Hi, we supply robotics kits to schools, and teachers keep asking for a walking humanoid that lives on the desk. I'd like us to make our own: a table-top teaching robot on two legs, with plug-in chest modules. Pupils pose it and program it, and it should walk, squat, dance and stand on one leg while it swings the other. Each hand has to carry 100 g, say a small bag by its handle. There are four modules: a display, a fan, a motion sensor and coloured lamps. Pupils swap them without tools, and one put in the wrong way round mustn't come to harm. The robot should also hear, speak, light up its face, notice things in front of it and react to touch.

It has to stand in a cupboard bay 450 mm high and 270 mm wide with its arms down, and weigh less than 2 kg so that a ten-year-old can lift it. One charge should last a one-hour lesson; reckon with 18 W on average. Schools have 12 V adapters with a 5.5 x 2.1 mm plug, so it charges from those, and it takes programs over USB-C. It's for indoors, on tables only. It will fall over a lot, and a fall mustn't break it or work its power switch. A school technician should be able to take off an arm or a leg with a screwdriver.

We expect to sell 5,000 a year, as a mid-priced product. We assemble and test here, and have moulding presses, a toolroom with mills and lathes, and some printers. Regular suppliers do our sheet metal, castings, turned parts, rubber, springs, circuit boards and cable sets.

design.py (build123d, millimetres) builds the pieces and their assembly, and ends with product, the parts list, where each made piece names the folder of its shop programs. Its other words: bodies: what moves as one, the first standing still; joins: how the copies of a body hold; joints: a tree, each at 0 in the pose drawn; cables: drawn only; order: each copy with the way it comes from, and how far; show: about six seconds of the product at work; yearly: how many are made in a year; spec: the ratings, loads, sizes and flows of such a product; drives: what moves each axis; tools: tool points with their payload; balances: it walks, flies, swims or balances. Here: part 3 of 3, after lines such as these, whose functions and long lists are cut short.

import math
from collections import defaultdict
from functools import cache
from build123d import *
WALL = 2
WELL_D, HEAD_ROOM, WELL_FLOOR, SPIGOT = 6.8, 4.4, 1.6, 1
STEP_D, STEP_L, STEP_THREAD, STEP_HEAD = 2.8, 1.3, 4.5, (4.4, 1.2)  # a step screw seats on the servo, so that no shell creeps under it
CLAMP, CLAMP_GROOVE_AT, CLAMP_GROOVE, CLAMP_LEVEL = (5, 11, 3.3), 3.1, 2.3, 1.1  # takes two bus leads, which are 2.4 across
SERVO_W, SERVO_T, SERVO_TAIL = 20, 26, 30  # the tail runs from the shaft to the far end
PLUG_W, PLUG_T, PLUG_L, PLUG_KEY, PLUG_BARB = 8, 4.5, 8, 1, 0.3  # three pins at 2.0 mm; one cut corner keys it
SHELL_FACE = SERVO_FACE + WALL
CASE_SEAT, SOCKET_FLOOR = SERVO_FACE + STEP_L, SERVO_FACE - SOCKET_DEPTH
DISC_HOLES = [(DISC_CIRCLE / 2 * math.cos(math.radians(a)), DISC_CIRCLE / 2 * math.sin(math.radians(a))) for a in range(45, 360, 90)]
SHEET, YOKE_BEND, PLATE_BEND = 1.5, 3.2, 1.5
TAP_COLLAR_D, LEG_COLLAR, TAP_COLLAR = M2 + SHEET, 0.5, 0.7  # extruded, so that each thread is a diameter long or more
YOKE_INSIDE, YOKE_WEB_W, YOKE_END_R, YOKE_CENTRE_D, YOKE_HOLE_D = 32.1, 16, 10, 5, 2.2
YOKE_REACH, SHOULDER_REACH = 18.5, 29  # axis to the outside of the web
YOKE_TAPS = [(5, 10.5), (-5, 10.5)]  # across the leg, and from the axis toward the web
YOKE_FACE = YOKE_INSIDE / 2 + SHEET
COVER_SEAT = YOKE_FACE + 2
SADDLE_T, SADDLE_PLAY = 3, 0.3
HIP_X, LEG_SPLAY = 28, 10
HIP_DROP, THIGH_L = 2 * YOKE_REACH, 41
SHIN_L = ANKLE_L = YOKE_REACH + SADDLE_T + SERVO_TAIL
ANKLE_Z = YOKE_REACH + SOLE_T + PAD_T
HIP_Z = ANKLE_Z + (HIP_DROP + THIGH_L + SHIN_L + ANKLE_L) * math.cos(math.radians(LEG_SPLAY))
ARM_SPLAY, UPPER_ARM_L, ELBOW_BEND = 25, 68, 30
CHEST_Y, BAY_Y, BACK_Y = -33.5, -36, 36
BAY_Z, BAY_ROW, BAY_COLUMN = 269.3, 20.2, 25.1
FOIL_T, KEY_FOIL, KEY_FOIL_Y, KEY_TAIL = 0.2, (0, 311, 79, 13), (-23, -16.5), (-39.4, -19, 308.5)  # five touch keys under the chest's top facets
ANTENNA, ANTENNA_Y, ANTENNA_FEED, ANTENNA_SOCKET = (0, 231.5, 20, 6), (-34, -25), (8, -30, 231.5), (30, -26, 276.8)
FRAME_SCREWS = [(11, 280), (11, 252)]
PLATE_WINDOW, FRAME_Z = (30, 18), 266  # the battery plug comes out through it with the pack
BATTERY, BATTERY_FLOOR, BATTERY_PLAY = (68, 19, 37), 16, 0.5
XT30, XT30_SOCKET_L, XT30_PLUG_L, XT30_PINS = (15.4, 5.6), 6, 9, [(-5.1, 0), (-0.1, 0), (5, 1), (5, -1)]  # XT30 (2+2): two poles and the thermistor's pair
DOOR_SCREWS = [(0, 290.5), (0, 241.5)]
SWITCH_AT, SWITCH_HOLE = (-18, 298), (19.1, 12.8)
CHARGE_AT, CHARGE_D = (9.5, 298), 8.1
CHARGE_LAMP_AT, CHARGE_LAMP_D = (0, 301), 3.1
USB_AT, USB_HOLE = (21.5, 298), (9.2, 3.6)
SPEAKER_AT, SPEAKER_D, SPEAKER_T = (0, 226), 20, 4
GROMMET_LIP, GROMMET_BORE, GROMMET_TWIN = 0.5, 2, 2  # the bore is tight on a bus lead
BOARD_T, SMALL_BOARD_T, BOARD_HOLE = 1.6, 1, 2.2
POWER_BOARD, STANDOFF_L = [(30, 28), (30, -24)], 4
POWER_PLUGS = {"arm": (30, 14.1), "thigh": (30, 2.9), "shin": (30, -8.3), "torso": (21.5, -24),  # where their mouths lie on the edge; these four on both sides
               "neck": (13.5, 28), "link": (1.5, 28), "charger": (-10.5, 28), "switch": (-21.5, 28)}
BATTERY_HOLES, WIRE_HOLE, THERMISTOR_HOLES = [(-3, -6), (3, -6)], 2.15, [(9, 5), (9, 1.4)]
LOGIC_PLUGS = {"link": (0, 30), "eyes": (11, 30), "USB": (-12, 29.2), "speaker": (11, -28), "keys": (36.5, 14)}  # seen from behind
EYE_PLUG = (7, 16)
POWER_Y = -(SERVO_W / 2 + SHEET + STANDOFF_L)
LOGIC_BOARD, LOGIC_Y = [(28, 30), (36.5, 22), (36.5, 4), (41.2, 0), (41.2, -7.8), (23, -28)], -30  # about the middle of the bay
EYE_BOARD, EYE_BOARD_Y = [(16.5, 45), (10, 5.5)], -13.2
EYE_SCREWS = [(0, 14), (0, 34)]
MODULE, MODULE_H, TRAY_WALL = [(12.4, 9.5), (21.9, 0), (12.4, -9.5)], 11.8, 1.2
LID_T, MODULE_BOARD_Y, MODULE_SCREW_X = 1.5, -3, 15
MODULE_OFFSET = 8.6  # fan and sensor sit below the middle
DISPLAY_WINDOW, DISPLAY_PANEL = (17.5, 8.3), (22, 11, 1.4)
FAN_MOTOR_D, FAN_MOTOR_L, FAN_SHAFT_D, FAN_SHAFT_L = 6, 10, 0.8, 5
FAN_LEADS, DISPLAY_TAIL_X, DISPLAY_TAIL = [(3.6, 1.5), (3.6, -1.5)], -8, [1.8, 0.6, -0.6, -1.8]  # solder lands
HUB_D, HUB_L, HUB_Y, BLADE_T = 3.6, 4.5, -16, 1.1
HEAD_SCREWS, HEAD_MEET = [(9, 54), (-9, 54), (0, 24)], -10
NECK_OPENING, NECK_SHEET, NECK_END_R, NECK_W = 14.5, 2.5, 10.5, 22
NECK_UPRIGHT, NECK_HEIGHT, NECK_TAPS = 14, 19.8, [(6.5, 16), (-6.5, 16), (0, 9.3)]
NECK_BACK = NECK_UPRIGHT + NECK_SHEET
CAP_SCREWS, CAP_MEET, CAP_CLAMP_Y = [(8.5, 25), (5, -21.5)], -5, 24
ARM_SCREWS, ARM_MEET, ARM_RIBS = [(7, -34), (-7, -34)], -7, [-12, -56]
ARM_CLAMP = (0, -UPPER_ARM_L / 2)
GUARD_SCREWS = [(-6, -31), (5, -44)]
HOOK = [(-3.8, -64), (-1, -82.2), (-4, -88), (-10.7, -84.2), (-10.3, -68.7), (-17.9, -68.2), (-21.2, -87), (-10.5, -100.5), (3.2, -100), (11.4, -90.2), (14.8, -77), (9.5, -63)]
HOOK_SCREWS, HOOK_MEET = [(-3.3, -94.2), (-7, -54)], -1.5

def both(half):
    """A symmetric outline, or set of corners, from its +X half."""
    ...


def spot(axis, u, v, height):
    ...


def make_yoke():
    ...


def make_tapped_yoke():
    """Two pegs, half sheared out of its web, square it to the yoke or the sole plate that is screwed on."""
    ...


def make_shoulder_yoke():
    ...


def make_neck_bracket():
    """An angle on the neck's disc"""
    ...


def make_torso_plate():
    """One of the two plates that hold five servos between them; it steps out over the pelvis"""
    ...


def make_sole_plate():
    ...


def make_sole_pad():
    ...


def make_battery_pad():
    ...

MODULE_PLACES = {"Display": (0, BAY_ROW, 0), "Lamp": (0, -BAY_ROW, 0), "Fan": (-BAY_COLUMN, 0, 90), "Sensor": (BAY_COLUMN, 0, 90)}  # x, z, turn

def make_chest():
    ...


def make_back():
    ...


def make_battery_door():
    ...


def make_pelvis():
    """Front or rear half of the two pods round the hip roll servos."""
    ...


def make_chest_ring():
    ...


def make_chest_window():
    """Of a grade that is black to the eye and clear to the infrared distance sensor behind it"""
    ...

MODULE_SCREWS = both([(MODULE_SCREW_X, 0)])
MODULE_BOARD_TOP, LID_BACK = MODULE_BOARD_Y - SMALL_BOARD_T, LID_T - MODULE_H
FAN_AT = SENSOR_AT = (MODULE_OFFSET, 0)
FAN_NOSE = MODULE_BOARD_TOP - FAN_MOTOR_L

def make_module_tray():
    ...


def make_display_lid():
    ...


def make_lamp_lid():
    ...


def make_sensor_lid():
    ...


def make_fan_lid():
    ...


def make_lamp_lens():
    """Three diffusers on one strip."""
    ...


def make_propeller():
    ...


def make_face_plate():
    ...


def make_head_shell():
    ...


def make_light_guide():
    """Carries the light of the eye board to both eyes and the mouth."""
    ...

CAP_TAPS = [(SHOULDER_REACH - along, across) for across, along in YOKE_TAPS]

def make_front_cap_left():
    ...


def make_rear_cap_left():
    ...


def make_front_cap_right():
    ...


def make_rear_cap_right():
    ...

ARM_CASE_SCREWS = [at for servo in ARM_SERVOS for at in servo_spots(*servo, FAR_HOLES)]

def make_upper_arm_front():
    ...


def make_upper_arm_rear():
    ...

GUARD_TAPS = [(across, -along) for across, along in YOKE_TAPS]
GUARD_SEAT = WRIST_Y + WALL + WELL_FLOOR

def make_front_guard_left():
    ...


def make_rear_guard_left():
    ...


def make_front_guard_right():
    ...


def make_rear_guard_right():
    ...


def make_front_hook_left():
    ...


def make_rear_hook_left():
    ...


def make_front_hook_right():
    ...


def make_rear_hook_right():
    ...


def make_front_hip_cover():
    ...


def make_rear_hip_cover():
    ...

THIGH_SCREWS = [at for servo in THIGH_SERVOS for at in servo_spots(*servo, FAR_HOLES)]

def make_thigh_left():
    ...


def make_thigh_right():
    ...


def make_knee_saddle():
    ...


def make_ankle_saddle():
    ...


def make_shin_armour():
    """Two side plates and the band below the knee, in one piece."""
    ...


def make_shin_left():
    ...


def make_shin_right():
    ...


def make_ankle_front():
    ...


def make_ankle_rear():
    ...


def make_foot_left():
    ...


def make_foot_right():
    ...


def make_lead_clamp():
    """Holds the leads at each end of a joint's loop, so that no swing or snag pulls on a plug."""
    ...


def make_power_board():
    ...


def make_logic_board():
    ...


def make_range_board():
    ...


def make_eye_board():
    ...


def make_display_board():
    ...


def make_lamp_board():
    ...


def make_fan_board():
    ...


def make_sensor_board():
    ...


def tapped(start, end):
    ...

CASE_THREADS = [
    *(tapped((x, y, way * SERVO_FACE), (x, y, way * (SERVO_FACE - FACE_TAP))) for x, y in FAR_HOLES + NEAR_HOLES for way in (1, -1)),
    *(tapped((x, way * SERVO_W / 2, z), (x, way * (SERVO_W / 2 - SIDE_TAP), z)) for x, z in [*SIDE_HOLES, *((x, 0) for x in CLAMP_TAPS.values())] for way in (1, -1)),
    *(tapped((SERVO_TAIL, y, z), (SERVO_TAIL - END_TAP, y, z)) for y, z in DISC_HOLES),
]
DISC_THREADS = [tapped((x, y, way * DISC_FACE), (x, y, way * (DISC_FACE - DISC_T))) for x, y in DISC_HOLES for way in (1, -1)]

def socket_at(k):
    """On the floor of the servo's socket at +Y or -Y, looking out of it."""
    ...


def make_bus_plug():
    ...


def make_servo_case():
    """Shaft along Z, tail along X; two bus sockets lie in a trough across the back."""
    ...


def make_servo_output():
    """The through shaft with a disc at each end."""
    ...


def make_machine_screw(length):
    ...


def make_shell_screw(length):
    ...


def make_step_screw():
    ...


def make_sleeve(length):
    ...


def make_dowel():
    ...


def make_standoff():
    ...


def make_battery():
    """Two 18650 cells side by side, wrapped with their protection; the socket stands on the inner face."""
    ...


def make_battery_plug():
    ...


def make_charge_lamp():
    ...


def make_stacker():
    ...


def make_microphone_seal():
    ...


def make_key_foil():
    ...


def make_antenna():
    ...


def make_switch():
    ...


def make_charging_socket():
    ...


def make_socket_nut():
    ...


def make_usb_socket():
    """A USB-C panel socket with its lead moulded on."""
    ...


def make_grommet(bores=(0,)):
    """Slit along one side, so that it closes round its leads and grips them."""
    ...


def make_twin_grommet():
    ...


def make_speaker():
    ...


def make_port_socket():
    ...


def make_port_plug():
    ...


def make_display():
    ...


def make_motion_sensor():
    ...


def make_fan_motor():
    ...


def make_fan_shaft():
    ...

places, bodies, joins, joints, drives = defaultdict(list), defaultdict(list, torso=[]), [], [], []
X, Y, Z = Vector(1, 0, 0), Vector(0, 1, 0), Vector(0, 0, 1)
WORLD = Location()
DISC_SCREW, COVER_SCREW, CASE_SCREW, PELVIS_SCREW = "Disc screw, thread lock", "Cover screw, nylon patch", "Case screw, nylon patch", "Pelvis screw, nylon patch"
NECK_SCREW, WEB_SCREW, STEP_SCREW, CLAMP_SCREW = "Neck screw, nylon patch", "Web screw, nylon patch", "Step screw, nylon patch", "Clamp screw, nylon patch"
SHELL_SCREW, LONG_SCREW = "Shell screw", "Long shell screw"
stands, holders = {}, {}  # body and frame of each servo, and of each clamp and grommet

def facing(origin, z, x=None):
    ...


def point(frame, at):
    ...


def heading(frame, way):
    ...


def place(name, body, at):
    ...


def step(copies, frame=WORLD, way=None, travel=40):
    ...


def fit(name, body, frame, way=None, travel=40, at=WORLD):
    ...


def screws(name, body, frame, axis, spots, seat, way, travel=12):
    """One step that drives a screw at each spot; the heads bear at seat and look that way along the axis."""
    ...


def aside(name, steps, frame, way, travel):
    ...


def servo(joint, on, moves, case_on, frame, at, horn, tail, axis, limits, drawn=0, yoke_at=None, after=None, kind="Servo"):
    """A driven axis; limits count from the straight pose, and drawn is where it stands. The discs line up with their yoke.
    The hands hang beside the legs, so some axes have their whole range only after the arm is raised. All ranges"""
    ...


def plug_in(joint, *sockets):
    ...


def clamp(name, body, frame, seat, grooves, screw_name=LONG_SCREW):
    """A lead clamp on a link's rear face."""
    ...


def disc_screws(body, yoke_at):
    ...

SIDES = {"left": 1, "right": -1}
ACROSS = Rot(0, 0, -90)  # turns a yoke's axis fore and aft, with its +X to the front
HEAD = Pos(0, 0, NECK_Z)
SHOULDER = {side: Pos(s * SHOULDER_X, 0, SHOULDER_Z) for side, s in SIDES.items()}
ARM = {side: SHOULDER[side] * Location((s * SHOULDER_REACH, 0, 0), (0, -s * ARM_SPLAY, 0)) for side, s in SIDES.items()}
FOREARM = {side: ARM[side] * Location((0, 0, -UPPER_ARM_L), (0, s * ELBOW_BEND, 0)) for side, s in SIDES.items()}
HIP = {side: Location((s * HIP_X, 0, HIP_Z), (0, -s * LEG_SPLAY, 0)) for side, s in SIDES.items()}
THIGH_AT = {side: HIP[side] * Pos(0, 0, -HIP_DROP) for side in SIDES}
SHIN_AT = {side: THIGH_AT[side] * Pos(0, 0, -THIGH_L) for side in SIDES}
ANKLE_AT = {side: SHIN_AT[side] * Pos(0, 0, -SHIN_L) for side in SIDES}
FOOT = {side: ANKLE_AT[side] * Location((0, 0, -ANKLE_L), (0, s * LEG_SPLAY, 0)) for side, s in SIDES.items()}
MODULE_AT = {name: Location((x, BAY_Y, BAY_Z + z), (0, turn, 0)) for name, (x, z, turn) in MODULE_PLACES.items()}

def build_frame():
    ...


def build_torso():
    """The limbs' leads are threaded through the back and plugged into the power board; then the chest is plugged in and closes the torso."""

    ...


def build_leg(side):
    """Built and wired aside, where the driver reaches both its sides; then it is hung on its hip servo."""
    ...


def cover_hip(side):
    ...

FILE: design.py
def build_arm(side):
    s, (shoulder, upper, fore) = SIDES[side], (f"{side} {link}" for link in ("shoulder", "upper arm", "forearm"))
    at_cap, at_arm, at_fore = SHOULDER[side], ARM[side], FOREARM[side]
    at_yoke = at_cap * Location((s * SHOULDER_REACH, 0, 0), (0, s * 90, 0)) * ACROSS

    def sided(spots):
        return [(s * x, z) for x, z in spots]

    steps = [fit("Shoulder yoke", shoulder, at_yoke, Z), screws(DISC_SCREW, shoulder, at_yoke, "z", DISC_HOLES, SHEET - SHOULDER_REACH, 1)]
    roll = servo(f"{side} shoulder roll", shoulder, upper, upper, at_arm, (0, 0, 0), -Y, -Z, -s * Y, (0, 140), ARM_SPLAY, at_cap, {f"{side} shoulder pitch": 90})
    elbow = servo(f"{side} elbow", upper, fore, upper, at_arm, (0, 0, -UPPER_ARM_L), -Y, Z, -s * Y, (-80, 80), -ELBOW_BEND, at_fore, {f"{side} shoulder roll": 60})
    steps += aside(upper, [fit("Upper arm rear", upper, at_arm), step(roll, way=-Y), step(elbow, way=-Y), screws(STEP_SCREW, upper, at_arm, "y", ARM_CASE_SCREWS, CASE_SEAT, 1),
                           fit("Upper arm front", upper, at_arm, -Y), screws(LONG_SCREW, upper, at_arm, "y", ARM_SCREWS, ARM_MEET + WELL_FLOOR, 1, 30),
                           plug_in(f"{side} shoulder roll", -s), plug_in(f"{side} elbow", 1, -1), *clamp(upper, upper, at_arm, spot("y", *ARM_CLAMP, SHELL_FACE), Z)], at_cap, s * X, 50)
    steps += [*disc_screws(shoulder, at_yoke), fit("Yoke", fore, at_fore, -Z, at=ACROSS), *disc_screws(fore, at_fore * ACROSS),
              fit(f"Rear cap {side}", shoulder, at_cap, Y), screws(COVER_SCREW, shoulder, at_cap, "y", sided(CAP_TAPS), COVER_SEAT, 1),
              fit(f"Front cap {side}", shoulder, at_cap, -Y), screws(SHELL_SCREW, shoulder, at_cap, "y", sided(CAP_SCREWS), CAP_MEET + WELL_FLOOR, 1, 35),
              *clamp(shoulder, shoulder, at_cap, (s * SHOULDER_REACH, CAP_CLAMP_Y, 0), X)]
    steps += [fit(f"Rear guard {side}", fore, at_fore, Y), screws(COVER_SCREW, fore, at_fore, "y", sided(GUARD_TAPS), COVER_SEAT, 1)]
    steps += aside(f"{side} hook", [fit(f"Rear hook {side}", fore, at_fore), fit(f"Front hook {side}", fore, at_fore, -Y),
                                    screws(SHELL_SCREW, fore, at_fore, "y", sided(HOOK_SCREWS), HOOK_MEET + WELL_FLOOR, 1, 25)], at_fore, -Y, 45)
    return steps + [fit(f"Front guard {side}", fore, at_fore, -Y), screws(LONG_SCREW, fore, at_fore, "y", sided(GUARD_SCREWS), GUARD_SEAT, 1, 45)]


def build_head():
    back = EYE_BOARD_Y + SMALL_BOARD_T
    steps = [fit("Neck bracket", "head", HEAD, Z), screws(NECK_SCREW, "head", HEAD, "z", DISC_HOLES, NECK_SHEET, 1),
             fit("Head shell", "head", HEAD, Y), screws(NECK_SCREW, "head", HEAD, "y", NECK_TAPS, NECK_BACK + NECK_SHEET, 1)]
    steps += aside("face", [fit("Face", "head", HEAD), fit("Light guide", "head", HEAD, Y), fit("Eye board", "head", HEAD, Y, at=facing((0, back, 0), -Y, X)),
                            screws(LONG_SCREW, "head", HEAD, "y", EYE_SCREWS, back, 1)], HEAD, -Y, 40)
    return steps + [screws(LONG_SCREW, "head", HEAD, "y", HEAD_SCREWS, HEAD_MEET + WELL_FLOOR, 1, 45)]


def build_module(name):
    frame = MODULE_AT[name]

    def on_face(at, y):
        return facing(spot("y", *at, y), -Y, X)

    card = [fit(f"{name} board", "torso", frame, at=on_face((0, 0), MODULE_BOARD_Y)), fit("Magnet plug", "torso", frame, Y, at=facing((0, MODULE_BOARD_Y, 0), Y, X))]
    plug, cover = card[1]["put"][0], [fit(f"{name} lid", "torso", frame)]
    joins.extend([[plug, f"{name} board-1", "solder"], [plug, plug.replace("plug", "socket"), "magnet"]])
    if name == "Display":
        cover.append(fit("Display", "torso", frame, Y, at=on_face((0, 0), LID_BACK)))
        joins.append(["Display-1", "Display lid-1", "glue"])
    if name == "Lamp":
        cover.append(fit("Lamp lens", "torso", frame, Y))
        joins.append(["Lamp lens-1", "Lamp lid-1", "weld"])
    if name == "Sensor":
        card.append(fit("Motion sensor", "torso", frame, -Y, at=on_face(SENSOR_AT, MODULE_BOARD_TOP)))
        joins.append(["Motion sensor-1", "Sensor board-1", "solder"])
    if name == "Fan":
        motor = [place(part, body, frame * on_face(FAN_AT, FAN_NOSE)) for part, body in (("Fan motor", "torso"), ("Fan shaft", "fan"))]
        cover += [step(motor, frame, Y), fit("Propeller", "fan", frame, -Y, at=on_face(FAN_AT, HUB_Y) * Rot(0, 0, 90))]
        joins.extend([["Fan motor-1", "Fan lid-1", "glue"], ["Propeller-1", "Fan shaft-1", "glue"]])
        joints.append({"name": "fan", "type": "hinge", "on": "torso", "moves": "fan", "at": point(frame, spot("y", *FAN_AT, HUB_Y)), "axis": [0, -1, 0]})
        drives.append({"joint": "fan", "by": motor, "rated": 0.0001, "peak": 0.0004, "speed": 60000, "brake": False})
    steps = [fit("Module tray", "torso", frame), *aside(f"{name} card", card, frame, -Y, 25), *aside(f"{name} cover", cover, frame, -Y, 25),
             screws(LONG_SCREW, "torso", frame, "y", MODULE_SCREWS, MODULE_BOARD_Y + TRAY_WALL, 1)]
    return aside(f"{name} module", steps, frame, -Y, 30)


def build_battery():
    """The pack is plugged outside the robot, where both halves can be gripped, and takes its lead in with it."""
    pad = facing((0, BACK_Y, FRAME_Z), -Y, X)
    joins.extend([["Battery pad-1", "Battery door-1", "glue"], ["Battery plug-1", "Battery-1", "press"]])
    pack = [fit("Battery", "torso", WORLD, at=Pos(0, BATTERY_FLOOR + BATTERY[1] / 2, FRAME_Z)), fit("Battery plug", "torso", WORLD, -Y, 10, Pos(0, BATTERY_FLOOR - XT30_SOCKET_L, FRAME_Z))]
    return [*aside("pack", pack, WORLD, Y, 60),
            *aside("door", [fit("Battery door", "torso", WORLD), fit("Battery pad", "torso", WORLD, -Y, at=pad)], WORLD, Y, 20),
            screws(SHELL_SCREW, "torso", WORLD, "y", DOOR_SCREWS, BACK_Y + WALL, 1)]


order = [*build_frame(), *build_leg("left"), *build_leg("right"), *build_arm("left"), *build_arm("right"), *build_torso(), *cover_hip("left"), *cover_hip("right"),
         *build_head(), *build_battery(), *(each for name in MODULE_PLACES for each in build_module(name))]


# ---------------------------------------------------------------- wiring

def station(body, frame, at, way=None):
    """A point of a lead; a plug, a clamp or a grommet sets its direction there too."""
    return body, Vector(point(frame, at)), Vector(heading(frame, way)) if way else None


def back(stations):
    return [(body, at, -way if way else None) for body, at, way in stations[::-1]]


def lead(colours, d, *runs):
    """The wires of one lead, in a bundle through runs of stations."""
    path = [each for run in runs for each in run]
    legs = [b - a for (_, a, _), (_, b, _) in zip(path, path[1:])]
    ways = [way or (legs[k - 1].normalized() * legs[k].length + legs[k].normalized() * legs[k - 1].length).normalized() for k, (_, _, way) in enumerate(path)]
    count, across = len(colours), Plane(origin=(0, 0, 0), z_dir=ways[0]).x_dir
    lay = 0.52 * d / math.sin(math.pi / count) if count > 1 else 0
    seats = [(lay * math.cos(2 * math.pi * k / count), lay * math.sin(2 * math.pi * k / count)) for k in range(count)]
    wires = [{"d": d, "finish": f"{colour} rubber", "through": []} for colour in colours]
    for (body, at, _), before, way in zip(path, [ways[0], *ways], ways):
        across -= (before + way) * (across.dot(way) / (1 + before.dot(way)))
        for wire, (u, v) in zip(wires, seats):
            wire["through"].append([body, point(WORLD, at + across * u + way.cross(across) * v), heading(WORLD, way)])
    return wires


BUS, PAIR, QUAD = ["black"] * 3, ["red", "black"], ["red", "black", "white", "green"]  # the bus is ground, 7.4 V and data
POWER_WIRE, BUS_WIRE, JUMPER_WIRE, SIGNAL_WIRE = 2, 1.1, 0.8, 0.7  # 16, 22, 24 and 28 AWG, thin-walled; the jumper in the thigh feeds the knee alone
PLUG_Y, LOGIC_PLUG_Y, CRIMP = POWER_Y - BOARD_T - 3, LOGIC_Y + BOARD_T + 2, 3  # the contacts lie this far inside a header's mouth, and the plug ends as far outside

# Ways of the leads between their plugs, clamps and grommets, each in its link's frame; for the limbs, the left side's
WAYS = {
    "arm in torso": [(39.6, -16.5, 282.6), (41.2, -9.1, 287.2), (39.6, 2.8, 291.7), (35.9, 19.6, 293.5)],
    "behind shoulder": [(33.7, 40.7, 292.2), (27.8, 42.3, 283.2), (30.8, 39.5, 253.5), (49.4, 42.4, 258.8)],
    "to cap": [(5, 42.3, -17), (7.6, 33.2, -0.5)],
    "from cap": [(43.9, 29.5, -3.7), (45.9, 25.7, -13.3)],
    "to elbow": [(4.1, 16.8, -44), (4.4, 15.9, -45.9)],
    "from elbow": [(-4.2, 15.9, -46), (-3.7, 17.1, -43.1)],
    "to shoulder roll": [(-3.3, 17.1, -25.2), (-3.8, 15.9, -22)],
    "thigh in torso": [(38.6, -19.3, 265.9), (41, -15.4, 255.3), (38, -6.1, 245.2), (29.7, 5, 242.4), (24.9, 14.7, 237.6), (22.2, 25.5, 229.2)],
    "shin in torso": [(38.8, -17.5, 254.6), (38.7, -12.9, 249.6), (33.5, -5.3, 244.7), (28.1, 2.7, 241.1), (23.5, 16.1, 232.8), (19, 25.7, 227.8)],
    "thigh behind hip": [(22.9, 42.1, 223.2), (27.1, 37.8, 213.9)],
    "shin behind hip": [(18.7, 42.1, 222.9), (21.7, 37.7, 213.4)],
    "thigh below hip": [(3.7, 30.1, -17.4), (8.3, 39.5, -34.1)],
    "shin below hip": [(-3.4, 30.4, -16.4), (-7.1, 41, -31.8)],
    "thigh to clamp": [(15.2, 30.3, -14.7), (12.2, 18.7, -17.2)],
    "shin to clamp": [(-13.9, 31, -12.9), (-11.5, 18.1, -12.3)],
    "to hip pitch": [(-10.8, 14.7, -17), (-15.2, 12, -18.2), (-15.7, 7.9, -19.3), (-13.5, 5.1, -19.9)],
    "to knee": [(-14.4, -7, -20.3), (-14.5, -9.2, -20.7), (-10.6, -13.4, -24.3), (-14.6, -15.8, -32.4), (-13.7, -19.1, -35.7)],
    "above knee": [(9.7, 17.9, -13.3), (11.2, 20.7, -15.9)],
    "below knee": [(13.5, 19.6, -20.7), (11.6, 17.6, -23.8)],
    "to ankle pitch": [(-12.9, 14.2, -28.4), (-20.2, 8.9, -29.3), (-18.4, -1.6, -31)],
    "from ankle pitch": [(-17.7, 8.5, -32.8), (-15.9, 14.4, -34.6)],
    "above ankle": [(11.3, 18.1, -39), (12.6, 21.8, -43.5)],
    "to ankle": [(0.6, 27.7, -24.6), (3.3, 22.5, -29.8)],
    "to hip roll": [(19, -21, 228), (14, -18, 217)],
    "to shoulder": [(21.5, -17, 222), (25, -17, 232), (25, -9, 241), (15, -4.5, 246), (11, -4.5, 254)],
    "neck": [(15.4, -18.8, 301.6), (19.5, -16.6, 302.1), (22.8, -15.1, 299.2), (23.2, -12.4, 288.4), (22.2, -10.4, 287.3), (20.6, -6.5, 288)],
    "switch": [(-21, 8, 298), (-22, -12, 300.5), (-21.7, -17, 301.5)],
    "charger": [(6.1, 16.9, 296.9), (-2, 14.8, 294.4), (-14.8, 13.9, 291), (-21.6, 7.8, 290.3), (-21.4, -7.1, 295.3), (-18.4, -11.8, 299.2), (-13.3, -16.4, 302.2), (-10.4, -18.6, 301.3)],
    "lamp": [(-3.9, 22.6, 301.8), (-15, 15.2, 303.8), (-20.7, 3.6, 305.1), (-17.9, -11.3, 305.3), (-14.2, -17.7, 302.4)],
    "link": [(2.9, -19.1, 303.9), (10.6, -14.5, 312.5), (28.3, -12.3, 312), (29.6, -21, 304.9), (18.4, -25.1, 304.8), (7.9, -24.5, 307.3), (1.7, -25.8, 305.8)],
    "USB": [(25, 17, 298.2), (30.9, 9.1, 298.4), (35.2, -10.3, 296.6), (37.4, -20.1, 290.7), (40.5, -26.8, 276.5), (38.9, -25.9, 264), (32.4, -24.2, 261.3), (25.6, -23.7, 267.6), (28.1, -24.2, 285.4), (27.2, -25.8, 298.7), (18.9, -26.9, 305.4), (12.9, -26.5, 304.6)],
    "speaker": [(-2.7, 23, 229.4), (-12.8, 24.6, 236.7), (-21.9, 27.4, 236.5), (-29.2, 23.9, 233.2), (-31.5, 9.6, 230.8), (-30.6, -12.4, 231.4), (-24.8, -21.8, 228.2), (-13.7, -25.6, 222), (7.6, -25.2, 218.5), (15.2, -24.8, 226.4), (8.7, -24.4, 233.4), (-3.4, -25.3, 231.9), (-7.7, -25.9, 232.8)],
    "eyes": [(-14.4, -25.4, 306.4), (-22.8, -24.6, 306.3), (-29.6, -18.6, 305.6), (-26.6, -12.8, 305.9), (-11.6, -13.2, 308.1), (-3.1, -13.3, 312.7), (-0.1, -12.8, 318.6)],
    "in head": [(-2.8, -9.3, 9.5), (-7.3, -1.9, 13.5), (-4.5, 9.7, 12.4), (6.6, 7.3, 6.5), (8.9, -4, 6.2), (7.7, -9, 10.1)],
    "keys": [(-40.5, -22, 300), (-40.5, -26, 288), (-39, -27.4, 283.6)],
    "antenna": [(25.8, -26.8, 254.8), (20.2, -28, 240.5)],
    "red pole": [(-5.6, -3.6, 260.9), (-10.8, 7.5, 268.7), (-12.2, 5.4, 280.9), (-9.5, -5, 282.4), (-6.1, -8.6, 272.9)],
    "black pole": [(5.8, -4.9, 261.3), (11.1, 4.3, 268), (11.4, 4.2, 281.5), (4.6, -6, 283.5), (0.3, -8.3, 273.2)],
    "thermistor": [(10.5, -7.8, 271.7), (12.9, -0.7, 278.3), (10.4, 6.9, 285.4), (1.5, 9, 286.4), (-3.5, -0.9, 280.9), (1, -6.8, 273.2), (3.5, -5.5, 269)],
}


def in_torso(key):
    return [station("torso", WORLD, at) for at in WAYS[key]]


def header(at, out):
    return [station("torso", WORLD, Vector(at) + out * way, out) for way in (-CRIMP, CRIMP)]


def power_plug(name, out, s=1, aside_by=0):
    x, z = POWER_PLUGS[name]
    return header((s * x + aside_by, PLUG_Y, FRAME_Z + z), out)


def logic_plug(name, out):
    x, z = LOGIC_PLUGS[name]
    return header((-x, LOGIC_PLUG_Y, BAY_Z + z), out)

def servo_plug(joint, k):
    body, stand, _ = stands[joint]
    return [station(body, stand * socket_at(k), (0, 0, PLUG_L), Z)]


def groove(name, k, way):
    return [station(*holders[name], (end * way * CLAMP[0] / 2, k * CLAMP_GROOVE_AT, CLAMP_LEVEL), way * X) for end in (-1, 1)]


def bore(name, k=0):
    return [station(*holders[name], (k * GROMMET_TWIN, 0, level), Z) for level in (-WALL - 1, 1)]


def behind(at, depth):
    return [station("torso", WORLD, spot("y", *at, BACK_Y - depth), -Y)]


def limb_leads(side):
    """Four chains of two servos. They cross each joint at the rear, in a loop for its whole range that is gripped at both ends; the knee's lies outside its nip."""
    s, out = SIDES[side], SIDES[side] * X
    frames = {"torso": WORLD, "shoulder": SHOULDER[side], "upper arm": ARM[side], "hip": HIP[side], "thigh": THIGH_AT[side], "shin": SHIN_AT[side], "ankle": ANKLE_AT[side]}

    def on(link, key):
        return [station(link if link == "torso" else f"{side} {link}", frames[link], (s * x, y, z)) for x, y, z in WAYS[key]]

    def plug(joint, k):
        return servo_plug(f"{side} {joint}", k)

    def grip(link, k, way):
        return groove(f"{side} {link}", k, way)

    def down_to_thigh(chain, k):
        return [power_plug(chain, out, s), on("torso", f"{chain} in torso"), bore(f"{side} leg exit", k), on("torso", f"{chain} behind hip"), grip("hip", k, -1),
                on("hip", f"{chain} below hip"), on("thigh", f"{chain} to clamp"), grip("thigh", k * s, -k)]

    runs = [
        (power_plug("torso", -Z, s), on("torso", "to hip roll"), back(plug("hip roll", -s))),
        (plug("hip roll", s), on("torso", "to shoulder"), back(plug("shoulder pitch", -s))),
        (power_plug("arm", out, s), on("torso", "arm in torso"), bore(f"{side} arm exit"), on("torso", "behind shoulder"), on("shoulder", "to cap"), grip("shoulder", 1, s),
         on("shoulder", "from cap"), grip("upper arm", s, -1), on("upper arm", "to elbow"), back(plug("elbow", -s))),
        (plug("elbow", s), on("upper arm", "from elbow"), grip("upper arm", -s, 1), on("upper arm", "to shoulder roll"), back(plug("shoulder roll", -s))),
        (*down_to_thigh("thigh", s), on("thigh", "to hip pitch"), back(plug("hip pitch", s))),
        (*down_to_thigh("shin", -s), on("thigh", "above knee"), on("shin", "below knee"), grip("shin", -1, -s), on("shin", "to ankle pitch"), back(plug("ankle pitch", s))),
        (plug("ankle pitch", -s), on("shin", "from ankle pitch"), grip("shin", 1, s), on("shin", "above ankle"), [station(f"{side} ankle", frames["ankle"], at) for at in WAYS["to ankle"]],
         back(bore(f"{side} ankle")), back(plug("ankle roll", -1))),
    ]
    return [*(wire for run in runs for wire in lead(BUS, BUS_WIRE, *run)),
            *lead(BUS, JUMPER_WIRE, plug("hip pitch", -s), on("thigh", "to knee"), back(plug("knee", -s)))]


def battery_lead(colours, d, holes, key, pins):
    """From holes in the power board to the battery plug; long enough to bring the plug out of the bay with the pack."""
    (x, z), (u, v) = ([sum(each) / len(spots) for each in zip(*spots)] for spots in (holes, pins))
    return lead(colours, d, [station("torso", WORLD, (x, POWER_Y, FRAME_Z + z), Y)], in_torso(key),
                [station("torso", WORLD, (u, BATTERY_FLOOR - XT30_SOCKET_L - XT30_PLUG_L, FRAME_Z + v), Y)])


def in_module(name, colour, d, leaves, *points):
    ways = [leaves, *[None] * (len(points) - 2), Y]
    return lead([colour], d, [station("torso", MODULE_AT[name], at, way) for at, way in zip(points, ways)])[0]


# Supply and signals
#   7.4 V: the 2S pack, 30 A, through its XT30 plug and a 15 A fuse to the main transistors of the power board. The rocker switch works
#          their gates and so cuts all drives. The 17 servos take 10.9 A at their rated torque, and 27.2 A if all stall at once.
#   7.4 V, nine bus plugs: on each side hip roll and shoulder pitch; elbow and shoulder roll; hip pitch and knee; both ankle axes; and the neck.
#          A servo has its own driver and potentiometer and stalls at 1.6 A, so a chain takes 3.2 A at most, through 4.7 A contacts and 22 AWG wire.
#          Its resettable fuse holds 4 A: it opens on a short, never on a stall. The third wire is the half-duplex bus.
#   Charging: a 12 V adapter (9 to 16 V) on the socket feeds a step-down charger on the power board: 1.5 A, then 8.4 V, ended by its timer and
#          held off by the pack's thermistor outside 0 to 50 C. It has a fuse at each end, and the charge lamp.
#   5 V, 0.9 A: step-down converter on the power board, by the link lead to the logic board, for the amplifier, speaker and eye lamps.
#   3.3 V, 0.8 A: regulator on the logic board, for controller, inertial sensor, range board, microphones, touch keys and the four module ports.
#   Module ports: 3.3 V behind a 0.5 A resettable fuse, ground and two signals. The fan motor, 90 mA, has its transistor and diode on the fan board;
#          the three lamps have a driver on the lamp board; display and motion sensor talk to the controller directly.
#   Link, USB, speaker and eye leads have loops that let the chest stand 60 off while they are plugged in.
#   No two of these plugs fit each other's headers: link GH 4 at both ends, charger PH 4, switch PH 2, USB SH 4, eyes GH 2, speaker ZH 2.
#   On the boards, leads end in their headers; those plug housings are not drawn
cables = [
    *limb_leads("left"), *limb_leads("right"),
    *lead(BUS, BUS_WIRE, power_plug("neck", Z), in_torso("neck"), back(servo_plug("neck", -1))),
    *lead(PAIR, SIGNAL_WIRE, behind(SWITCH_AT, 16), in_torso("switch"), back(power_plug("switch", Z))),
    *lead(PAIR, BUS_WIRE, behind(CHARGE_AT, 13), in_torso("charger"), back(power_plug("charger", Z, aside_by=2))),
    *lead(PAIR, SIGNAL_WIRE, behind(CHARGE_LAMP_AT, 6), in_torso("lamp"), back(power_plug("charger", Z, aside_by=-2))),
    *lead(QUAD, SIGNAL_WIRE, power_plug("link", Z), in_torso("link"), back(logic_plug("link", Z))),
    *lead(QUAD, SIGNAL_WIRE, behind(USB_AT, 10), in_torso("USB"), back(logic_plug("USB", Z))),
    *lead(PAIR, SIGNAL_WIRE, behind(SPEAKER_AT, WALL + SPEAKER_T), in_torso("speaker"), back(logic_plug("speaker", -Z))),
    *lead(PAIR, SIGNAL_WIRE, logic_plug("eyes", Z), in_torso("eyes"), [*(station("head", HEAD, at) for at in WAYS["in head"]), station("head", HEAD, spot("y", *EYE_PLUG, EYE_BOARD_Y + 2.5), Z)]),
    *lead(["orange"], FOIL_T, [station("torso", WORLD, KEY_TAIL, -X - Z)], in_torso("keys"), [station("torso", WORLD, (1 - LOGIC_PLUGS["keys"][0], LOGIC_PLUG_Y - 1, BAY_Z + LOGIC_PLUGS["keys"][1]), X)]),
    *lead(["grey"], 0.8, [station("torso", WORLD, ANTENNA_SOCKET, -Z)], in_torso("antenna"), [station("torso", WORLD, ANTENNA_FEED, -X)]),
    *(wire for k, colour in enumerate(PAIR) for wire in battery_lead([colour], POWER_WIRE, [BATTERY_HOLES[k]], f"{colour} pole", [XT30_PINS[k]])),
    *battery_lead(["white"] * 2, SIGNAL_WIRE, THERMISTOR_HOLES, "thermistor", XT30_PINS[2:]),
    *(in_module("Display", "orange", 0.3, Y, (9, LID_BACK + DISPLAY_PANEL[2], z), (6, -6.5, z), (-5, -6.5, z), (DISPLAY_TAIL_X, MODULE_BOARD_TOP, z)) for z in DISPLAY_TAIL),
    *(in_module("Fan", colour, 0.4, -X, (MODULE_OFFSET - FAN_MOTOR_D / 2 + 0.4, -9.4, z), (0, -9.4, z), (-4, -9.6, z), (-5.9, -7.7, z), (-4, -5.8, z), (-1, -6, z), (x - 2, -6, z),
                (x, MODULE_BOARD_TOP, z)) for (x, z), colour in zip(FAN_LEADS, PAIR)),
]


def copies(name, piece):
    return [at * piece for at in places[name]]


def made(material, finish, *names):
    return {name: {"folder": name.lower().replace(" ", "_"), "material": material, "finish": finish} for name in names}


def handed(*names):
    return [f"{name} {side}" for name in names for side in SIDES]


YELLOW, WHITE = "#f2d600 plastic", "#f4f4f4 plastic"
SERVO_NAME = "bus servo 40 x 20 x 26, two discs, metal gears 300:1, potentiometer, 7.4 V, 1.5 N m"
HIP_SERVO_NAME = "bus servo 40 x 20 x 26, two discs, metal gears 450:1, potentiometer, 7.4 V, 2.2 N m"
FAN_NAME = "coreless DC motor 6 x 10, 3.3 V 0.3 W"
pieces = {
    **made("ABS", YELLOW, "Chest", "Back", "Battery door", "Head shell", "Module tray", "Upper arm front", "Upper arm rear", "Ankle front", "Ankle rear", *handed("Shin", "Foot")),
    **made("PC-ABS", YELLOW, "Pelvis", "Knee saddle", "Ankle saddle", *handed("Thigh", "Front hook", "Rear hook")),
    **made("ABS", WHITE, "Front hip cover", "Rear hip cover", "Chest ring", *handed("Front cap", "Rear cap")),
    **made("PC-ABS", WHITE, "Shin armour", *handed("Front guard", "Rear guard")),
    **made("ABS", "#303032 plastic", "Display lid", "Lamp lid", "Fan lid", "Sensor lid"),
    **made("ABS", "#141414 plastic", "Lead clamp"),
    **made("PC", "#141414 plastic", "Face", "Chest window"),
    **made("PC", "#fff020 plastic", "Light guide"),
    **made("PC", "#f6f4e6 plastic", "Lamp lens"),
    **made("ABS", "#6cf23c plastic", "Propeller"),
    **made("aluminium 6061-T6", "aluminium", "Yoke", "Tapped yoke", "Shoulder yoke"),  # bent in T4, then aged
    **made("aluminium 5052-H32", "aluminium", "Neck bracket", "Torso plate", "Sole plate"),
    **made("rubber", "grey rubber", "Sole pad"),
    **made("foam", "black foam", "Battery pad"),
    **made("FR4", "green", "Power board", "Logic board", "Range board", "Eye board", "Display board", "Lamp board", "Fan board", "Sensor board"),
    "Servo case": {"bought": SERVO_NAME, "finish": "black plastic", "material": "PA6-GF30", "grams": 42, "threads": CASE_THREADS},
    "Servo output": {"bought": SERVO_NAME, "finish": "aluminium", "material": "aluminium 6061-T6", "grams": 6, "threads": DISC_THREADS},
    "Hip servo case": {"bought": HIP_SERVO_NAME, "finish": "black plastic", "material": "PA6-GF30", "grams": 44, "threads": CASE_THREADS},
    "Hip servo output": {"bought": HIP_SERVO_NAME, "finish": "aluminium", "material": "aluminium 6061-T6", "grams": 6, "threads": DISC_THREADS},
    "Bus plug": {"bought": "latching crimp plug, 3 pins at 2.0 mm, 4.7 A with 22 AWG", "finish": "white plastic", "grams": 0.25},
    DISC_SCREW: {"bought": "ISO7045 M2x4"},
    COVER_SCREW: {"bought": "ISO7045 M2x4"},
    CASE_SCREW: {"bought": "ISO7045 M2x6"},
    NECK_SCREW: {"bought": "ISO7045 M2x5"},
    PELVIS_SCREW: {"bought": "ISO7045 M2x8"},
    WEB_SCREW: {"bought": "ISO7045 M2x10"},
    CLAMP_SCREW: {"bought": "ISO7045 M2x10"},
    STEP_SCREW: {"bought": "step screw M2, thread 4.5 long, step 2.8 x 1.3, low head with cross recess", "finish": "zinc steel", "material": "cold-heading steel C10C", "grams": 0.27,
                 "threads": [{**tapped((0, 0, -STEP_L), (0, 0, -STEP_L - STEP_THREAD)), "male": True}]},
    "Saddle sleeve": {"bought": "spacer sleeve 3.5 x 2.2 x 3", "finish": "brass", "material": "brass C360", "grams": 0.15},
    "Pelvis sleeve": {"bought": "spacer sleeve 3.5 x 2.2 x 2", "finish": "brass", "material": "brass C360", "grams": 0.1},
    "Dowel": {"bought": "ISO2338 2x8"},
    SHELL_SCREW: {"bought": "TAPPING 2x6"},
    LONG_SCREW: {"bought": "TAPPING 2x8"},
    "Standoff": {"bought": "hexagon standoff M2 x 4, male-female", "finish": "brass", "material": "brass C360", "grams": 0.35,
                 "threads": [{**tapped((0, 0, 0), (0, 0, -3)), "male": True}, tapped((0, 0, STANDOFF_L), (0, 0, 0.8))]},
    "Battery": {"bought": "lithium-ion battery pack 2S 7.4 V 3.0 Ah 30 A, with protection, balancer, thermistor and XT30 (2+2) socket", "finish": "blue plastic", "grams": 102},
    "Battery plug": {"bought": "XT30 (2+2) plug, 15 A, 30 A peak", "finish": "black plastic", "grams": 1.5},
    "Charge lamp": {"bought": "LED 3", "finish": "red plastic"},
    "Power switch": {"bought": "SWITCH rocker"},
    "Charging socket": {"bought": "JACK 5.5x2.1"},
    "Socket nut": {"bought": "panel nut M8 x 1, 10 across flats", "finish": "nickel", "material": "brass C360", "grams": 0.6,
                   "threads": [{"male": False, "d": 8, "pitch": 1, "from": [0, 0, 0], "to": [0, 0, 2]}]},
    "USB socket": {"bought": "USB-C panel socket with lead and CC resistors", "finish": "black plastic", "grams": 2},
    "Lead grommet": {"bought": "split grommet for a 9 x 5.6 slot in a 2 mm wall, one bore", "finish": "black rubber", "material": "rubber", "grams": 0.25},
    "Twin grommet": {"bought": "split grommet for a 9 x 5.6 slot in a 2 mm wall, two bores", "finish": "black rubber", "material": "rubber", "grams": 0.25},
    "Microphone seal": {"bought": "self-adhesive acoustic foam ring 3.6 x 1.6 x 0.8", "finish": "black foam", "material": "foam", "grams": 0.01},
    "Key foil": {"bought": "self-adhesive capacitive touch foil, 5 keys, with 6-way flat tail", "finish": "orange plastic", "grams": 0.3},
    "Antenna": {"bought": "self-adhesive 2.4 GHz antenna 20 x 6 with coaxial lead", "finish": "black plastic", "grams": 0.06},
    "Board stacker": {"bought": "board stacker 2 x 3 pins at 1.27 mm, 4 mm high, surface-mount at both ends", "finish": "black plastic", "grams": 0.15},
    "Speaker": {"bought": "speaker 20 mm, 8 ohm 1 W", "finish": "black plastic", "grams": 3},
    "Magnet socket": {"bought": "magnet pogo connector 4 pin 2.54 mm, polarised, 8 N, pad half with a neodymium magnet at each end", "finish": "black plastic", "material": "neodymium magnet", "grams": 1.2},
    "Magnet plug": {"bought": "magnet pogo connector 4 pin 2.54 mm, polarised, 8 N, pin half with a neodymium magnet at each end", "finish": "black plastic", "material": "neodymium magnet", "grams": 1.1},
    "Display": {"bought": "OLED display module 0.7 inch, I2C, 3.3 V", "finish": "#646464 plastic", "material": "glass", "grams": 1},
    "Motion sensor": {"bought": "digital pyroelectric sensor with lens, 3.3 V", "finish": "white plastic", "grams": 0.8},
    "Fan motor": {"bought": FAN_NAME, "finish": "nickel", "material": "steel DC01", "grams": 1.2},
    "Fan shaft": {"bought": FAN_NAME, "finish": "steel", "material": "stainless steel 420", "grams": 0.06},
}
LEG_TAPS = [tapped((way * YOKE_FACE, across, -along), (way * (YOKE_INSIDE / 2 - LEG_COLLAR), across, -along)) for across, along in YOKE_TAPS for way in (1, -1)]
WEB_TAPS = [tapped((x, y, -YOKE_REACH), (x, y, SHEET + TAP_COLLAR - YOKE_REACH)) for x, y in DISC_HOLES]
pieces["Yoke"]["threads"] = pieces["Shoulder yoke"]["threads"] = LEG_TAPS
pieces["Tapped yoke"]["threads"] = LEG_TAPS + WEB_TAPS
pieces["Neck bracket"]["threads"] = [tapped((x, NECK_BACK, z), (x, NECK_UPRIGHT, z)) for x, z in NECK_TAPS]
pieces["Torso plate"]["threads"] = [tapped((x, SERVO_W / 2 + SHEET, z), (x, SERVO_W / 2 - TAP_COLLAR, z)) for x, z in both(FRAME_SCREWS)]


def arms(right, left):
    """Shoulder pitch, shoulder roll and elbow of each arm."""
    return {f"{side} {axis}": angle for side, angles in (("right", right), ("left", left)) for axis, angle in zip(("shoulder pitch", "shoulder roll", "elbow"), angles)}


def leg(side, out, down, ahead, tilt):
    """The angles that put a level foot that far outside of, below and ahead of its hip, while the trunk tilts toward this side."""
    roll, drop = math.degrees(math.atan2(out, down)) - LEG_SPLAY, math.hypot(out, down) - HIP_DROP - ANKLE_L
    reach = math.hypot(drop, ahead)
    at_hip, at_ankle = (math.degrees(math.acos(min(1, (near ** 2 + reach ** 2 - far ** 2) / (2 * near * reach)))) for near, far in ((THIGH_L, SHIN_L), (SHIN_L, THIGH_L)))
    swing = math.degrees(math.atan2(ahead, drop))
    angles = {"hip roll": roll + tilt, "hip pitch": at_hip + swing, "knee": at_hip + at_ankle, "ankle pitch": at_ankle - swing, "ankle roll": -roll}
    return {f"{side} {axis}": round(angle, 1) for axis, angle in angles.items()}


def stance(sink=0, over=0, left_foot=(0, 0, 0)):
    """The trunk sinks, and goes that share of its way to the right, over planted soles; the left foot may move out, up and ahead."""
    shift, tilt = over * SHIFT, over * TILT
    out, down = FOOT["left"].position.X - HIP_X * math.cos(math.radians(tilt)), HIP_Z - ANKLE_Z - sink
    rise = HIP_X * math.sin(math.radians(tilt))
    return {**leg("right", out - shift, down - rise, 0, tilt), **leg("left", out + shift + left_foot[0], down + rise - left_foot[1], left_foot[2], -tilt)}


SINK, SHIFT, TILT = 21, 41, 15  # with the arms to the right, they bring the centre of mass 10 inside the right sole's edge
SHOW = [
    (0.8, {"neck": 45, **arms((0, 100, 80), (70, 0, 0))}),
    (0.6, {"neck": -45, **arms((0, 100, 20), (100, 0, -35)), **stance(3)}),
    (0.7, {"neck": 0, **arms((90, 0, 0), (90, 0, 0)), **stance(24)}),
    (0.6, {**arms((40, 40, 20), (80, -15, -20)), **stance(22, 0.5)}),
    (0.6, {**arms((0, 75, 30), (80, -25, -40)), **stance(SINK, 1)}),
    (0.5, stance(SINK, 1, (-3, 12, 0))),
    (0.6, stance(SINK, 1, (-25, 14, 35))),
    (0.8, {**stance(SINK, 1, (-3, 12, 0)), "right hip roll": 14, "left hip roll": 12, "right shoulder roll": 85}),
    (0.8, {**stance(SINK, 1, (-3, 12, 0)), "right shoulder roll": 75}),
    (0.5, stance(SINK, 1)),
    (0.6, {**arms((0, 40, 15), (40, 0, -20)), **stance(16, 0.5)}),
    (0.5, stance(8)),
    (0.5, {**arms((0, 0, 0), (0, 0, 0)), **stance()}),
]


if __name__ == "__main__":
    assembly = Compound(children=[
        *copies("Torso plate", make_torso_plate()),  # Torso plate
        *copies("Pelvis", make_pelvis()),  # Pelvis
        *copies("Pelvis sleeve", make_sleeve(WALL)),  # Pelvis sleeve
        *copies("Hip servo case", make_servo_case()),  # Hip servo case
        *copies("Hip servo output", make_servo_output()),  # Hip servo output
        *copies("Servo case", make_servo_case()),  # Servo case
        *copies("Servo output", make_servo_output()),  # Servo output
        *copies("Bus plug", make_bus_plug()),  # Bus plug
        *copies("Disc screw, thread lock", make_machine_screw(4)),  # Disc screw, thread lock
        *copies("Pelvis screw, nylon patch", make_machine_screw(8)),  # Pelvis screw, nylon patch
        *copies("Web screw, nylon patch", make_machine_screw(10)),  # Web screw, nylon patch
        *copies("Neck screw, nylon patch", make_machine_screw(5)),  # Neck screw, nylon patch
        *copies("Standoff", make_standoff()),  # Standoff
        *copies("Power board", make_power_board()),  # Power board
        *copies("Cover screw, nylon patch", make_machine_screw(4)),  # Cover screw, nylon patch
        *copies("Back", make_back()),  # Back
        *copies("Power switch", make_switch()),  # Power switch
        *copies("USB socket", make_usb_socket()),  # USB socket
        *copies("Charging socket", make_charging_socket()),  # Charging socket
        *copies("Socket nut", make_socket_nut()),  # Socket nut
        *copies("Charge lamp", make_charge_lamp()),  # Charge lamp
        *copies("Speaker", make_speaker()),  # Speaker
        *copies("Lead grommet", make_grommet()),  # Lead grommet
        *copies("Twin grommet", make_twin_grommet()),  # Twin grommet
        *copies("Logic board", make_logic_board()),  # Logic board
        *copies("Magnet socket", make_port_socket()),  # Magnet socket
        *copies("Microphone seal", make_microphone_seal()),  # Microphone seal
        *copies("Board stacker", make_stacker()),  # Board stacker
        *copies("Range board", make_range_board()),  # Range board
        *copies("Chest", make_chest()),  # Chest
        *copies("Key foil", make_key_foil()),  # Key foil
        *copies("Antenna", make_antenna()),  # Antenna
        *copies("Chest ring", make_chest_ring()),  # Chest ring
        *copies("Chest window", make_chest_window()),  # Chest window
        *copies("Shell screw", make_shell_screw(6)),  # Shell screw
        *copies("Long shell screw", make_shell_screw(8)),  # Long shell screw
        *copies("Tapped yoke", make_tapped_yoke()),  # Tapped yoke
        *copies("Yoke", make_yoke()),  # Yoke
        *copies("Thigh right", make_thigh_right()),  # Thigh right
        *copies("Case screw, nylon patch", make_machine_screw(6)),  # Case screw, nylon patch
        *copies("Thigh left", make_thigh_left()),  # Thigh left
        *copies("Step screw, nylon patch", make_step_screw()),  # Step screw, nylon patch
        *copies("Shin right", make_shin_right()),  # Shin right
        *copies("Shin left", make_shin_left()),  # Shin left
        *copies("Knee saddle", make_knee_saddle()),  # Knee saddle
        *copies("Saddle sleeve", make_sleeve(SADDLE_T)),  # Saddle sleeve
        *copies("Dowel", make_dowel()),  # Dowel
        *copies("Ankle front", make_ankle_front()),  # Ankle front
        *copies("Ankle rear", make_ankle_rear()),  # Ankle rear
        *copies("Ankle saddle", make_ankle_saddle()),  # Ankle saddle
        *copies("Foot left", make_foot_left()),  # Foot left
        *copies("Sole plate", make_sole_plate()),  # Sole plate
        *copies("Sole pad", make_sole_pad()),  # Sole pad
        *copies("Shin armour", make_shin_armour()),  # Shin armour
        *copies("Front hip cover", make_front_hip_cover()),  # Front hip cover
        *copies("Rear hip cover", make_rear_hip_cover()),  # Rear hip cover
        *copies("Lead clamp", make_lead_clamp()),  # Lead clamp
        *copies("Clamp screw, nylon patch", make_machine_screw(10)),  # Clamp screw, nylon patch
        *copies("Foot right", make_foot_right()),  # Foot right
        *copies("Shoulder yoke", make_shoulder_yoke()),  # Shoulder yoke
        *copies("Upper arm rear", make_upper_arm_rear()),  # Upper arm rear
        *copies("Upper arm front", make_upper_arm_front()),  # Upper arm front
        *copies("Rear cap left", make_rear_cap_left()),  # Rear cap left
        *copies("Front cap left", make_front_cap_left()),  # Front cap left
        *copies("Rear guard left", make_rear_guard_left()),  # Rear guard left
        *copies("Rear hook left", make_rear_hook_left()),  # Rear hook left
        *copies("Front hook left", make_front_hook_left()),  # Front hook left
        *copies("Front guard left", make_front_guard_left()),  # Front guard left
        *copies("Rear cap right", make_rear_cap_right()),  # Rear cap right
        *copies("Front cap right", make_front_cap_right()),  # Front cap right
        *copies("Rear guard right", make_rear_guard_right()),  # Rear guard right
        *copies("Rear hook right", make_rear_hook_right()),  # Rear hook right
        *copies("Front hook right", make_front_hook_right()),  # Front hook right
        *copies("Front guard right", make_front_guard_right()),  # Front guard right
        *copies("Neck bracket", make_neck_bracket()),  # Neck bracket
        *copies("Head shell", make_head_shell()),  # Head shell
        *copies("Face", make_face_plate()),  # Face
        *copies("Light guide", make_light_guide()),  # Light guide
        *copies("Eye board", make_eye_board()),  # Eye board
        *copies("Battery", make_battery()),  # Battery
        *copies("Battery plug", make_battery_plug()),  # Battery plug
        *copies("Battery door", make_battery_door()),  # Battery door
        *copies("Battery pad", make_battery_pad()),  # Battery pad
        *copies("Display board", make_display_board()),  # Display board
        *copies("Magnet plug", make_port_plug()),  # Magnet plug
        *copies("Display lid", make_display_lid()),  # Display lid
        *copies("Display", make_display()),  # Display
        *copies("Module tray", make_module_tray()),  # Module tray
        *copies("Lamp board", make_lamp_board()),  # Lamp board
        *copies("Lamp lid", make_lamp_lid()),  # Lamp lid
        *copies("Lamp lens", make_lamp_lens()),  # Lamp lens
        *copies("Fan board", make_fan_board()),  # Fan board
        *copies("Fan lid", make_fan_lid()),  # Fan lid
        *copies("Fan motor", make_fan_motor()),  # Fan motor
        *copies("Fan shaft", make_fan_shaft()),  # Fan shaft
        *copies("Propeller", make_propeller()),  # Propeller
        *copies("Sensor board", make_sensor_board()),  # Sensor board
        *copies("Sensor lid", make_sensor_lid()),  # Sensor lid
        *copies("Motion sensor", make_motion_sensor()),  # Motion sensor
    ])

product = {
    "name": "Teaching humanoid robot, walking biped with plug-in chest modules",
    "yearly": 5000,
    "pieces": pieces,
    "bodies": bodies,
    "joins": joins,
    "joints": joints,
    "drives": drives,
    "tools": [{"on": f"Front hook {side}-1", "at": point(FOREARM[side], (s * HOOK[2][0], 0, HOOK[2][1])), "payload_kg": 0.1} for side, s in SIDES.items()],
    "balances": True,  # it walks; on one leg a hip roll servo gives up to 0.79 N m of its rated 0.9
    "cables": cables,
    "order": order,
    "show": [{"move": {**move, "fan": 720 * number}, "seconds": seconds} for number, (seconds, move) in enumerate(SHOW, 1)],
    "spec": {"grams": 1700, "size": [239, None, 390], "volts": 7.4, "watts": 18, "run_hours": 1, "use": "indoor, table top"},
}
